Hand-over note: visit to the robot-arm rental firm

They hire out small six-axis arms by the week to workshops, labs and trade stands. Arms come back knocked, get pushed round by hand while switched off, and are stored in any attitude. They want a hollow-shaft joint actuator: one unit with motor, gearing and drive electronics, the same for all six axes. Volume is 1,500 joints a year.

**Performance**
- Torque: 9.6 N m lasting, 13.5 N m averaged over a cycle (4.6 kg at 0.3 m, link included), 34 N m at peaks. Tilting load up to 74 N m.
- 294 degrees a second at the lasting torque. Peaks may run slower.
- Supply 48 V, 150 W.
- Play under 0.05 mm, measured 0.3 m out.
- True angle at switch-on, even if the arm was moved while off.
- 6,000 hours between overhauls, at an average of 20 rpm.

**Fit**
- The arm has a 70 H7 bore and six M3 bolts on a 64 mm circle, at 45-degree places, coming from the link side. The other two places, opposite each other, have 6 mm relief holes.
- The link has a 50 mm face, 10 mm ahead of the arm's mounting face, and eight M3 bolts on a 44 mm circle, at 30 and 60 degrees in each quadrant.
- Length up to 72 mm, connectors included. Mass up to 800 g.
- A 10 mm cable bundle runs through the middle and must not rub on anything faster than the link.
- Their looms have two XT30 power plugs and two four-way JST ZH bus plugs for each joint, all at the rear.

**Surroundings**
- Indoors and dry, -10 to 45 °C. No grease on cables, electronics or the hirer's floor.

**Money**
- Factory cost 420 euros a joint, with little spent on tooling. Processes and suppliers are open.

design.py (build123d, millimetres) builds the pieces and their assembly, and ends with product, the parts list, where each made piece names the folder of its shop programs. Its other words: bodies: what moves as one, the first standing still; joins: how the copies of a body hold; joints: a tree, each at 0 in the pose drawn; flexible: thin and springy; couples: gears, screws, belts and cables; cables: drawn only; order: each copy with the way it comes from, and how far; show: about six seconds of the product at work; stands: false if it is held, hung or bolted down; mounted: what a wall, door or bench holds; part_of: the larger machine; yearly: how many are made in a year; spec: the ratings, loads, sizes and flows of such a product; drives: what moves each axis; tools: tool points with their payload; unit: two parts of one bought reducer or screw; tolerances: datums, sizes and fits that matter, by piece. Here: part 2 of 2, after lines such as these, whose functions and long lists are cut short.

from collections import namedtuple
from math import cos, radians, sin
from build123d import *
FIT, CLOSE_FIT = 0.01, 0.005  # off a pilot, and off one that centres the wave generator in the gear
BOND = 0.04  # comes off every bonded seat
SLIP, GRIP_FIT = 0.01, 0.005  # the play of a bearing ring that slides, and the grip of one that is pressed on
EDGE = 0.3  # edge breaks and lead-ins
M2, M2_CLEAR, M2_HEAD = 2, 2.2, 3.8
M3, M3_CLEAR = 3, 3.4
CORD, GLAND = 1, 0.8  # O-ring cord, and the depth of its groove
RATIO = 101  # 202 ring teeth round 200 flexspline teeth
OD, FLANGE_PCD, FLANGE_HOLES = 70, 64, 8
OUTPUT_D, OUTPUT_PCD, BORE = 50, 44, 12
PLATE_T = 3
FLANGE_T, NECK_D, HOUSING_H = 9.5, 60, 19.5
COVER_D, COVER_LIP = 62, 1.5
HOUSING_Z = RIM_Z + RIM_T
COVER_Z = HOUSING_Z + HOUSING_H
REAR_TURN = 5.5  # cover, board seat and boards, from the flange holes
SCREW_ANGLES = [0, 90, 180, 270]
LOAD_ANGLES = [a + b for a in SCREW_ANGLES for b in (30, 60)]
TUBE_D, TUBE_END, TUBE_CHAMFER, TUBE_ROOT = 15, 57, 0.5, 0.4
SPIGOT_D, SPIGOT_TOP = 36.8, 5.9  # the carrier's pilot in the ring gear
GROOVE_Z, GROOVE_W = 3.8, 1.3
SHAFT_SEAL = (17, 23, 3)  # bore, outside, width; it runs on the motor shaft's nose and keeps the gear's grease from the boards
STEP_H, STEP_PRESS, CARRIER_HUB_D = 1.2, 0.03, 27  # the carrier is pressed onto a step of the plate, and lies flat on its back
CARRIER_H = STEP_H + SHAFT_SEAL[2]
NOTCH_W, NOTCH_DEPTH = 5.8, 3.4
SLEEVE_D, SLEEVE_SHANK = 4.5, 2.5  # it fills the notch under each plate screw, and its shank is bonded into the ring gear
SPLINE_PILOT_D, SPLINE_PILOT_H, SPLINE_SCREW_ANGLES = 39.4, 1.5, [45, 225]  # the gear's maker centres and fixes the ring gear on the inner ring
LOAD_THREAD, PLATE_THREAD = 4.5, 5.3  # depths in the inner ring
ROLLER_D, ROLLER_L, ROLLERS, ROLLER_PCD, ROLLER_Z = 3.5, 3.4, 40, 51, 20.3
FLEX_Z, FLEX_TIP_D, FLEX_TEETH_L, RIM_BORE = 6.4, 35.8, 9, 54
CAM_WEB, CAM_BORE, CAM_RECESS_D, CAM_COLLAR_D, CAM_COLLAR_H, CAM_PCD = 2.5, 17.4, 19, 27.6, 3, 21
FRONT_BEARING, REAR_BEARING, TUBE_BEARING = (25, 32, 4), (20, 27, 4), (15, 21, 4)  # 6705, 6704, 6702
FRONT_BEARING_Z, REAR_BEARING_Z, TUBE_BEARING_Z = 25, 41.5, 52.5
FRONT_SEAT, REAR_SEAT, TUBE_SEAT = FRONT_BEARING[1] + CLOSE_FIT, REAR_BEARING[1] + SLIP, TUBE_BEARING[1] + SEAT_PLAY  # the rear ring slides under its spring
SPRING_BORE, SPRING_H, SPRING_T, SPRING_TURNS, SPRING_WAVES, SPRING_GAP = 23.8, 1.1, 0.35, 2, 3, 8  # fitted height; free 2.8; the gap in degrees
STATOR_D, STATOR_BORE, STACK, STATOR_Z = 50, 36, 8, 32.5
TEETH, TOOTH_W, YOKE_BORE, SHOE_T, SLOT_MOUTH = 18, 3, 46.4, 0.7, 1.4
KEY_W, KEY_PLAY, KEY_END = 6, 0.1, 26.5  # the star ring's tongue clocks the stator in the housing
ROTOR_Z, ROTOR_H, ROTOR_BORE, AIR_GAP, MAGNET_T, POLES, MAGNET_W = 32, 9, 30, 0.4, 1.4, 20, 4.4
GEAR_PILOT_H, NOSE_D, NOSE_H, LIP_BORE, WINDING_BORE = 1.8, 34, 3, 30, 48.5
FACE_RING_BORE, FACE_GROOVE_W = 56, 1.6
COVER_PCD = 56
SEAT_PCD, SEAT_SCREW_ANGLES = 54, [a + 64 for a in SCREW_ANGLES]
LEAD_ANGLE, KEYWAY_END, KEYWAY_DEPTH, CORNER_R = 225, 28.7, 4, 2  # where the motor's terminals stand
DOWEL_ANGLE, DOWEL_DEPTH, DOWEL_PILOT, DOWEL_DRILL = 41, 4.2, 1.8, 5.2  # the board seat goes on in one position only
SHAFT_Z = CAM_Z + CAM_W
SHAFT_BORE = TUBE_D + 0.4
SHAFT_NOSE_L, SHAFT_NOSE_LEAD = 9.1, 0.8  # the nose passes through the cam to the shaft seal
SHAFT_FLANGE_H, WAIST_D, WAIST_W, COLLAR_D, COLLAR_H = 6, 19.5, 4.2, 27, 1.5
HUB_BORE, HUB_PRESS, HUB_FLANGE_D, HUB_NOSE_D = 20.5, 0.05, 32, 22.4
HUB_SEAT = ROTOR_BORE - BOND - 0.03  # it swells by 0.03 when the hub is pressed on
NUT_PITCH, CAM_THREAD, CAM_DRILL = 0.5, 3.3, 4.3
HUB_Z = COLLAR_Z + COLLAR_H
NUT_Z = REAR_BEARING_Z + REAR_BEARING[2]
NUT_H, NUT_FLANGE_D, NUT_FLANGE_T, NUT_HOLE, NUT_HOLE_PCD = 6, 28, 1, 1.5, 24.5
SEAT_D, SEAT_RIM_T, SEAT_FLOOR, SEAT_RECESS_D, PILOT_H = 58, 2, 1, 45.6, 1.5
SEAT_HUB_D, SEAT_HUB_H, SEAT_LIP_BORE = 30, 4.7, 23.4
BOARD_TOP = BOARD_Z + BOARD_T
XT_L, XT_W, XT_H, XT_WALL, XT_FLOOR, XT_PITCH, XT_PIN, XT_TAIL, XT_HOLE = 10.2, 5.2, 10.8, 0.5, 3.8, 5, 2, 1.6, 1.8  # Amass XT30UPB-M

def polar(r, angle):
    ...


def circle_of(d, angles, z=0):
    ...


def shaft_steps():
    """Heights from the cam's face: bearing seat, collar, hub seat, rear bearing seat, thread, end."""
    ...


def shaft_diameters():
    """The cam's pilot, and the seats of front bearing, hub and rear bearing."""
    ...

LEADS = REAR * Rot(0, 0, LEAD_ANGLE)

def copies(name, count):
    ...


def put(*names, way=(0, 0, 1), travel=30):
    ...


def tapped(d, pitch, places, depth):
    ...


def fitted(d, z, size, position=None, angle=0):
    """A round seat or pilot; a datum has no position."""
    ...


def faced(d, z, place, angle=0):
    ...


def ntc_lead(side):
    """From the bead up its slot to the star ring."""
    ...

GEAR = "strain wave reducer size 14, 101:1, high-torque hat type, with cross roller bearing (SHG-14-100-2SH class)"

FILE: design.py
MOTOR = "frameless torque motor 50 x 8, 48 V, 10 pole pairs, 0.089 N m/A, 0.32 N m rated, 1 N m peak, with thermistor and pin header"  # its peak is taken as three times rated
PLUG = "XT30UPB-M power plug, 15 A"
ANODISED, BRIGHT, WHITE = "#cdc6b8 anodised aluminium", "steel", "#eadfc8 plastic"
FRONT, GENERAL = (0, 0, -1), "ISO 2768-mK"
STATOR = ["Motor stator-1", "Stator star ring-1", "Motor header-1", "Winding thermistor-1", *copies("Stator insulator", 2), *copies("Stator coil", TEETH)]
ROTOR = ["Motor rotor-1", *copies("Rotor magnet", POLES)]
GEAR_UNIT = ["Cross roller outer ring-1", "Cross roller inner ring-1", "Circular spline-1", "Flexspline-1", *copies("Cross roller", ROLLERS)]
ON_TOP = [*copies("CAN socket", 2), "Termination socket-1", "Backup cell socket-1", *copies("MOSFET", 6)]

product = {
    "name": "Hollow-shaft robot joint actuator, frame 70, strain wave gear 101:1",
    "yearly": 1500,
    "part_of": "robot arm",
    "stands": False,
    "mounted": ["Motor housing-1"],  # the arm's six M3 bolts also clamp outer ring and flexspline; the two retaining screws only keep the loose unit together
    "pieces": {
        "Motor housing": {"folder": "motor_housing", "material": "aluminium 6061-T6", "finish": ANODISED},
        "Rear cover": {"folder": "rear_cover", "material": "aluminium 6061-T6", "finish": ANODISED},
        "Output plate": {"folder": "output_plate", "material": "aluminium 6061-T6", "finish": ANODISED},
        "Seal carrier": {"folder": "seal_carrier", "material": "aluminium 6061-T6", "finish": "aluminium"},
        "Plate sleeve": {"folder": "plate_sleeve", "material": "aluminium 6061-T6", "finish": "aluminium"},
        "Board seat": {"folder": "board_seat", "material": "aluminium 6061-T6", "finish": ANODISED},
        "Motor shaft": {"folder": "motor_shaft", "material": "alloy steel 42CrMo4", "finish": "blackened steel",
                        "threads": [{"male": True, "d": REAR_BEARING[0], "pitch": NUT_PITCH, "from": [0, 0, shaft_steps()[4]], "to": [0, 0, shaft_steps()[5]]}]},
        "Rotor hub": {"folder": "rotor_hub", "material": "aluminium 6061-T6", "finish": "aluminium"},
        "Encoder hub": {"folder": "encoder_hub", "material": "aluminium 6061-T6", "finish": "aluminium", "threads": tapped(REAR_BEARING[0], NUT_PITCH, [(0, 0, 0)], NUT_H)},
        "Drive board": {"folder": "drive_board", "material": "FR4", "finish": "black plastic"},
        "Encoder board": {"folder": "encoder_board", "material": "FR4", "finish": "green plastic"},
        "Thermal pad": {"folder": "thermal_pad", "material": "silicone", "finish": "#7f9fc0 rubber"},  # ceramic-filled, 5 W/m K
        "Cross roller outer ring": {"bought": GEAR, "material": "bearing steel 100Cr6", "finish": "blackened steel", "grams": 155},
        "Cross roller inner ring": {"bought": GEAR, "material": "bearing steel 100Cr6", "finish": BRIGHT, "grams": 56,
                                    "threads": tapped(M3, 0.5, circle_of(OUTPUT_PCD, LOAD_ANGLES), LOAD_THREAD) + tapped(M2, 0.4, circle_of(OUTPUT_PCD, SCREW_ANGLES + SPLINE_SCREW_ANGLES), PLATE_THREAD)},
        "Cross roller": {"bought": GEAR, "material": "bearing steel 100Cr6", "finish": "chrome", "grams": 0.25},
        "Circular spline": {"bought": GEAR, "material": "ductile iron", "finish": BRIGHT, "grams": 62},
        "Flexspline": {"bought": GEAR, "material": "alloy steel 42CrMo4", "finish": "chrome", "grams": 36},
        "Wave generator cam": {"bought": GEAR, "material": "steel C45", "finish": BRIGHT, "grams": 14},
        "Wave generator bearing": {"bought": GEAR, "material": "bearing steel 100Cr6", "finish": "chrome", "grams": 11},
        "Output seal": {"bought": "radial lip seal 50 x 58 x 4 NBR", "material": "rubber NBR", "finish": "black rubber", "grams": 3},
        "Shaft seal": {"bought": "radial lip seal G 17 x 23 x 3 NBR", "material": "rubber NBR", "finish": "black rubber", "grams": 1},
        "Flange O-ring": {"bought": "ORING 56x1", "material": "rubber NBR", "finish": "black rubber"},
        "Plate O-ring": {"bought": "ORING 35x1", "material": "rubber NBR", "finish": "black rubber"},
        "Motor stator": {"bought": MOTOR, "material": "electrical steel M270-35A", "finish": BRIGHT, "grams": 33},
        "Stator coil": {"bought": MOTOR, "material": "copper", "finish": "copper", "grams": 1.1},
        "Stator insulator": {"bought": MOTOR, "material": "PBT-GF30", "finish": "black plastic", "grams": 0.8},
        "Stator star ring": {"bought": MOTOR, "material": "FR4", "finish": "green plastic", "grams": 1.5},
        "Motor header": {"bought": MOTOR, "material": "brass C260", "finish": "black plastic", "grams": 0.6},
        "Winding thermistor": {"bought": MOTOR, "material": "glass", "finish": "black plastic", "grams": 0.02},  # NTC, 10 kilohm
        "Motor rotor": {"bought": MOTOR, "material": "steel C45", "finish": BRIGHT, "grams": 8},
        "Rotor magnet": {"bought": MOTOR, "material": "NdFeB", "finish": "chrome", "grams": 0.42},
        "Front bearing outer ring": {"bought": "ball bearing 6705-2RS, 25 x 32 x 4", "material": "bearing steel 100Cr6", "finish": BRIGHT, "grams": 4.5},
        "Front bearing inner ring": {"bought": "ball bearing 6705-2RS, 25 x 32 x 4", "material": "bearing steel 100Cr6", "finish": BRIGHT, "grams": 2.5},
        "Rear bearing outer ring": {"bought": "ball bearing 6704-ZZ, 20 x 27 x 4", "material": "bearing steel 100Cr6", "finish": BRIGHT, "grams": 3.8},
        "Rear bearing inner ring": {"bought": "ball bearing 6704-ZZ, 20 x 27 x 4", "material": "bearing steel 100Cr6", "finish": BRIGHT, "grams": 2},
        "Tube bearing outer ring": {"bought": "ball bearing 6702-2RS, 15 x 21 x 4", "material": "bearing steel 100Cr6", "finish": "blackened steel", "grams": 2.2},
        "Tube bearing inner ring": {"bought": "ball bearing 6702-2RS, 15 x 21 x 4", "material": "bearing steel 100Cr6", "finish": "blackened steel", "grams": 1.2},
        "Wave spring": {"bought": "nested wave spring for a 27 mm bearing bore, 27 x 23.8 x 0.35, two turns of three waves, free height 2.8, 70 N at 1.1", "material": "spring steel", "finish": "blackened steel", "grams": 0.7, "flexible": True},
        "Encoder ring": {"bought": "encoder ring magnet 29 x 22.5 x 2.5, sintered NdFeB N35H, magnetised across", "material": "NdFeB", "finish": "chrome", "grams": 5},
        "Cover screw, thread lock": {"bought": "ISO4762 M2x16", "finish": "blackened steel"},
        "Plate screw, thread lock": {"bought": "ISO4762 M2x16", "finish": "stainless steel"},
        "Spline screw, thread lock": {"bought": "ISO4762 M2x12", "finish": "blackened steel"},
        "Seat dowel": {"bought": "ISO2338 2x6", "finish": BRIGHT},
        "Retaining screw, thread lock": {"bought": "ISO4762 M3x25", "finish": "blackened steel"},
        "Cam screw, thread lock": {"bought": "ISO4762 M2x5", "finish": "blackened steel"},
        "Seat screw, thread lock": {"bought": "ISO4762 M2x5", "finish": "blackened steel"},
        "Drive board screw, thread lock": {"bought": "ISO4762 M2x5", "finish": "blackened steel"},
        "Encoder board screw, thread lock": {"bought": "ISO4762 M2x3", "finish": "stainless steel"},  # not magnetic, beside the sensors
        "Power plug": {"bought": PLUG, "material": "PA6", "finish": "#f0b000 plastic", "grams": 0.4},
        "Power plug pin": {"bought": PLUG, "material": "brass C360", "finish": "brass", "grams": 0.25},
        "CAN socket": {"bought": "JST ZH socket B4B-ZR-3.4, 4 ways", "material": "PA6", "finish": WHITE, "grams": 0.15},
        "Termination socket": {"bought": "JST ZH socket B2B-ZR-3.4, 2 ways", "material": "PA6", "finish": WHITE, "grams": 0.1},
        "Backup cell socket": {"bought": "JST SUR socket BM02B-SURS-TF, 2 ways", "material": "PA6", "finish": WHITE, "grams": 0.05},
        "MOSFET": {"bought": "MOSFET CSD19537Q3, 100 V, 13 milliohm", "finish": "black plastic", "grams": 0.03},
        "Phase socket": {"bought": "socket strip Samtec HLE-105-02-L-DV, 2 x 5 ways, pitch 2.54, 4.1 A a contact", "material": "PA6", "finish": "black plastic", "grams": 0.4},
        "Encoder header": {"bought": "pin header 2 x 3 ways, pitch 1.27, surface-mount, gold", "material": "brass C260", "finish": "black plastic", "grams": 0.05},
        "Encoder socket": {"bought": "low socket strip 2 x 3 ways, pitch 1.27, surface-mount, gold", "material": "PA6", "finish": "black plastic", "grams": 0.05},
    },
    "bodies": {
        "housing": ["Motor housing-1"],
        "output": ["Output plate-1", "Circular spline-1", "Cross roller inner ring-1", "Seal carrier-1", "Shaft seal-1", "Plate O-ring-1", "Tube bearing inner ring-1",
                   *copies("Spline screw, thread lock", 2), *copies("Plate sleeve", 4), *copies("Plate screw, thread lock", 4)],
        "rotor": ["Motor shaft-1", "Rotor hub-1", *ROTOR, "Wave generator cam-1", "Wave generator bearing-1", *copies("Cam screw, thread lock", 4),
                  "Front bearing inner ring-1", "Rear bearing inner ring-1", "Encoder hub-1", "Encoder ring-1"],
    },
    "joins": [
        ["Motor stator-1", "Motor housing-1", "glue"],
        ["Rotor hub-1", "Motor shaft-1", "press"],
        ["Motor rotor-1", "Rotor hub-1", "glue"],
        ["Encoder ring-1", "Encoder hub-1", "glue"],  # soft neutral-cure silicone, on the flange only; the bore stays dry, or the warm hub would crack the ring
        ["Front bearing inner ring-1", "Motor shaft-1", "press"],  # a thin ring bears only a light press, so retaining compound is added
        ["Front bearing outer ring-1", "Motor housing-1", "glue"],  # retaining compound in a transition fit
        ["Tube bearing outer ring-1", "Rear cover-1", "glue"],
        ["Output seal-1", "Cross roller outer ring-1", "press"],
        ["Seal carrier-1", "Output plate-1", "press"],
        ["Shaft seal-1", "Seal carrier-1", "press"],
        ["Seat dowel-1", "Motor housing-1", "press"],
        *[[sleeve, "Circular spline-1", "glue"] for sleeve in copies("Plate sleeve", 4)],
        ["Thermal pad-1", "Rear cover-1", "glue"],  # it sticks by its own tack, and is then squeezed
        *[[part, "Drive board-1", "solder"] for part in (*ON_TOP, *copies("Power plug pin", 4), "Phase socket-1", "Encoder socket-1")],
        ["Encoder header-1", "Encoder board-1", "solder"],
    ],
    "joints": [
        {"name": "output", "type": "hinge", "on": "housing", "moves": "output", "at": [0, 0, ROLLER_Z], "axis": [0, 0, 1]},
        {"name": "rotor", "type": "hinge", "on": "housing", "moves": "rotor", "at": [0, 0, FRONT_BEARING_Z + FRONT_BEARING[2] / 2], "axis": [0, 0, 1]},
    ],
    "couples": [{"follows": "rotor", "drive": "output", "ratio": RATIO, "between": ["Wave generator bearing-1", "Circular spline-1"], "unit": True}],
    # 34 N m takes 5.4 A at 70 % efficiency of the gear; the controller limits the phases to 6 A rms and the output to its peak torque, and derates from 110 C in the winding
    "drives": [{"joint": "output", "by": ["Motor stator-1", "Motor rotor-1"], "rated": 9.6, "peak": 34, "speed": 294, "brake": False}],
    "tools": [{"on": "Output plate-1", "at": [0, 0, 0], "payload_kg": 4.6}],
    # Rails: 24 to 48 V DC, 5 A from either power plug (the other passes it on) to the bridge and the gate driver; 5 V, 0.5 A from the board's
    #   step-down converter to the CAN transceiver; 3.3 V, 0.5 A from its regulator to controller and encoder; 3 V from the backup cell's socket.
    # Motor: six MOSFETs on the drive board, through the phase socket (two contacts a phase, 8.2 A) and the header on the star ring.
    # Winding thermistor: two leads to the star ring, and two more pins of that header to the controller. A second thermistor and the status lamp are on the drive board.
    # Encoder: the controller's SPI, through the six pins of the encoder board's header.
    # Turn counter: two latches under the drive board watch the encoder ring, and a small controller counts their edges. While the supply is off they run on
    #   the backup cell outside (about 6 uA), so an output that sags or is moved wakes with its true angle; a cell that has failed is reported.
    # Braking: the supply takes the current back. If it can't, from 52 V the controller returns no more than the windings burn (51 W at 6 A);
    #   with the bridge open the motor makes 38 V at most. The suppressors take only spikes, and clamp under the rating of each part behind them.
    # This version has no brake, chopper, fan, fuse or stop input: the robot's supply is fused and precharged, and its contactor cuts it ahead of the power plugs.
    "cables": [ntc_lead(side) for side in (-1, 1)],
    "order": [
        put("Motor housing-1"),
        put("Seat dowel-1"),
        put(*STATOR),  # its key slides down the keyway, and keeps it in place while the glue cures
        {"group": "rotor", "steps": [put("Motor shaft-1"), put("Rotor hub-1"), put(*ROTOR),
                                     put("Front bearing inner ring-1", "Front bearing outer ring-1", way=FRONT), put("Rear bearing inner ring-1", "Rear bearing outer ring-1")]},
        put("@rotor", travel=55),
        {"group": "seat", "steps": [put("Board seat-1"), put("Wave spring-1", way=FRONT)]},
        put("@seat"),
        put(*copies("Seat screw, thread lock", 4)),
        # The hub is screwed on with thread lock, 2 N m, while the shaft can still be held by its front end
        {"group": "encoder hub", "steps": [put("Encoder hub-1"), put("Encoder ring-1", way=FRONT)]},
        put("@encoder hub"),
        put("Flange O-ring-1", way=FRONT),
        {"group": "gear", "steps": [put(*GEAR_UNIT), put(*copies("Spline screw, thread lock", 2), way=FRONT), put("Output seal-1", way=FRONT), put(*copies("Plate sleeve", 4), way=FRONT)]},
        put("@gear", way=FRONT),
        put(*copies("Retaining screw, thread lock", 2), way=FRONT),
        # The wave generator goes in last, at the flexspline's toothed mouth, turning; the gear is checked for even mesh on both sides
        put("Wave generator cam-1", "Wave generator bearing-1", way=FRONT),
        put(*copies("Cam screw, thread lock", 4), way=FRONT),
        {"group": "plate", "steps": [put("Output plate-1"), put("Seal carrier-1", travel=60), put("Shaft seal-1", travel=60), put("Plate O-ring-1", travel=60)]},
        put("@plate", way=FRONT, travel=65),  # gripped by two pins through its bolt holes, which find the ring gear's holes
        put(*copies("Plate screw, thread lock", 4), way=FRONT),
        {"group": "encoder board", "steps": [put("Encoder board-1"), put("Encoder header-1")]},
        put("@encoder board"),
        put(*copies("Encoder board screw, thread lock", 2)),
        {"group": "drive board", "steps": [put("Drive board-1"), put("Phase socket-1", "Encoder socket-1", way=FRONT), put(*ON_TOP),
                                           put("Power plug-1", "Power plug pin-1", "Power plug pin-2"), put("Power plug-2", "Power plug pin-3", "Power plug pin-4")]},
        put("@drive board"),  # its two sockets slide onto the headers
        put(*copies("Drive board screw, thread lock", 4)),
        {"group": "cover", "steps": [put("Rear cover-1"), put("Tube bearing inner ring-1", "Tube bearing outer ring-1", way=FRONT), put("Thermal pad-1", way=FRONT)]},
        put("@cover"),  # the power plugs key it: turned otherwise, it stands on them 7 mm short of its seat
        put(*copies("Cover screw, thread lock", 4)),
    ],
    # The cam is rigid on its shaft, so gear pilot, bearing seats and cam pilot are held to about 0.02 of one axis
    "tolerances": {
        "Motor housing": {"general": GENERAL, "datums": [[FLANGE_PCD / 2 - 2, 4, 0], [(RIM_BORE - CLOSE_FIT) / 2, 0, -GEAR_PILOT_H / 2]],
                          "features": [fitted(RIM_BORE - CLOSE_FIT, -GEAR_PILOT_H / 2, "js6"), fitted(FRONT_SEAT, FRONT_BEARING_Z + 2 - HOUSING_Z, "JS6", 0.013),
                                       fitted(STATOR_D, HOUSING_H - PILOT_H / 2, "H6", 0.015), fitted(STATOR_D, STATOR_Z + 1 - HOUSING_Z, "H7", 0.03),
                                       fitted(NECK_D - FIT, HOUSING_H - COVER_LIP / 2, "js6", 0.025), fitted(OD, FLANGE_T / 2, "h7", 0.03),
                                       faced(LIP_BORE + 1, FRONT_BEARING_Z - HOUSING_Z, 0.03), faced(SEAT_PCD, HOUSING_H, 0.03, 20), faced(FACE_RING_BORE + CORD, GLAND, 0.03),
                                       {"at": [*polar(SEAT_PCD / 2, DOWEL_ANGLE + REAR_TURN), HOUSING_H - DOWEL_DEPTH / 2], "size": "H7", "position": 0.05},
                                       {"at": tuple((LEADS * Pos(KEY_END - 1, KEY_W / 2, HOUSING_H - KEYWAY_DEPTH / 2)).position), "place": 0.03},
                                       {"at": tuple((LEADS * Pos(KEY_END - 1, -KEY_W / 2, HOUSING_H - KEYWAY_DEPTH / 2)).position), "place": 0.03}]},
        "Board seat": {"general": GENERAL, "datums": [[*polar(SEAT_PCD / 2, 30), 0], [*polar((STATOR_D - CLOSE_FIT) / 2, 30), -PILOT_H / 2]],
                       "features": [fitted(STATOR_D - CLOSE_FIT, -PILOT_H / 2, "js6", angle=30), fitted(REAR_SEAT, -SEAT_HUB_H / 2, "JS6", 0.012),
                                    faced(SEAT_LIP_BORE + 2, NUT_Z + SPRING_H - COVER_Z, 0.03),
                                    {"at": [*polar(SEAT_PCD / 2, DOWEL_ANGLE), SEAT_RIM_T / 2], "size": "H11", "position": 0.05}]},
        "Rear cover": {"general": GENERAL, "datums": [[COVER_PCD / 2, 3, 0], [NECK_D / 2, 0, -COVER_LIP / 2]],
                       "features": [fitted(NECK_D, -COVER_LIP / 2, "H7"), fitted(TUBE_SEAT, TUBE_BEARING_Z + 2 - COVER_Z, "JS6", 0.02)]},
        "Output plate": {"general": GENERAL, "datums": [[*polar(OUTPUT_PCD / 2, 45), PLATE_T], [(SHAFT_SEAL[1] + STEP_PRESS) / 2, 0, PLATE_T + STEP_H / 2]],
                         "features": [fitted(SHAFT_SEAL[1] + STEP_PRESS, PLATE_T + STEP_H / 2, "js6"), fitted(TUBE_D - SLIP, TUBE_BEARING_Z + 2, "h6", 0.025)]},
        "Seal carrier": {"general": GENERAL, "datums": [[CARRIER_HUB_D / 2, 0, 0], [SHAFT_SEAL[1] / 2, 0, CARRIER_H / 2]],
                         "features": [fitted(SHAFT_SEAL[1], CARRIER_H / 2, "H6"), fitted(SPIGOT_D - FIT, (GROOVE_Z - PLATE_T) / 2, "js6", 0.02),
                                      fitted(SPIGOT_D - 2 * GLAND, GROOVE_Z + GROOVE_W / 2 - PLATE_T, "js9", 0.03)]},
        "Motor shaft": {"general": GENERAL, "datums": [[COLLAR_D / 2 - EDGE, 0, shaft_steps()[1]], [shaft_diameters()[1] / 2, 0, FRONT_BEARING_Z + 1.5 - SHAFT_Z]],
                        "features": [fitted(shaft_diameters()[1], FRONT_BEARING_Z + 1.5 - SHAFT_Z, "js5"), fitted(shaft_diameters()[0], CAM_COLLAR_H / 2, "js5", 0.008),
                                     fitted(SHAFT_SEAL[0], -SHAFT_NOSE_L / 2, "h8", 0.01), fitted(HUB_BORE + HUB_PRESS, ROTOR_Z + 4 - SHAFT_Z, "h5", 0.01),
                                     fitted(REAR_BEARING[0], REAR_BEARING_Z + 2 - SHAFT_Z, "h5", 0.008), fitted(SHAFT_BORE, SHAFT_FLANGE_H, "H9", 0.05),
                                     faced(COLLAR_D - 2, shaft_steps()[2], 0.03), faced(CAM_PCD, 0, 0.05)]},
        "Rotor hub": {"general": GENERAL, "datums": [[HUB_SEAT / 2, 0, 0], [HUB_BORE / 2, 0, ROTOR_H / 2]],
                      "features": [fitted(HUB_BORE, ROTOR_H / 2, "H6"), fitted(HUB_SEAT, ROTOR_H / 2, "js7", 0.02), faced((HUB_BORE + HUB_NOSE_D) / 2, REAR_BEARING_Z - HUB_Z, 0.03)]},
        "Encoder hub": {"general": GENERAL, "features": [fitted(HUB_NOSE_D - BOND, NUT_H / 2, "js7")]},
        "Plate sleeve": {"general": GENERAL, "datums": [[SLEEVE_D / 2 - EDGE, 0, NOTCH_DEPTH]],
                         "features": [faced(SLEEVE_D - 2 * EDGE, 0, 0.02), fitted(M3_CLEAR - BOND, NOTCH_DEPTH + SLEEVE_SHANK / 2, "h9")]},
    },
    "show": [{"move": {"output": 180}, "seconds": 2}, {"move": {"output": -180}, "seconds": 3}, {"move": {"output": 0}, "seconds": 1.5}],
    "spec": {"size": [OD, OD, BOARD_TOP + XT_H], "grams": 690, "volts": 48, "watts": 150, "celsius": [-10, 45],
             "mates": [["Motor housing-1", "PCD 64"], ["Output plate-1", "PCD 44"]],
             "loads": [{"joint": "output", "newton_metres": 34}]},  # tilt of 74 N m passes from the link's eight M3 bolts straight to the bought bearing
}
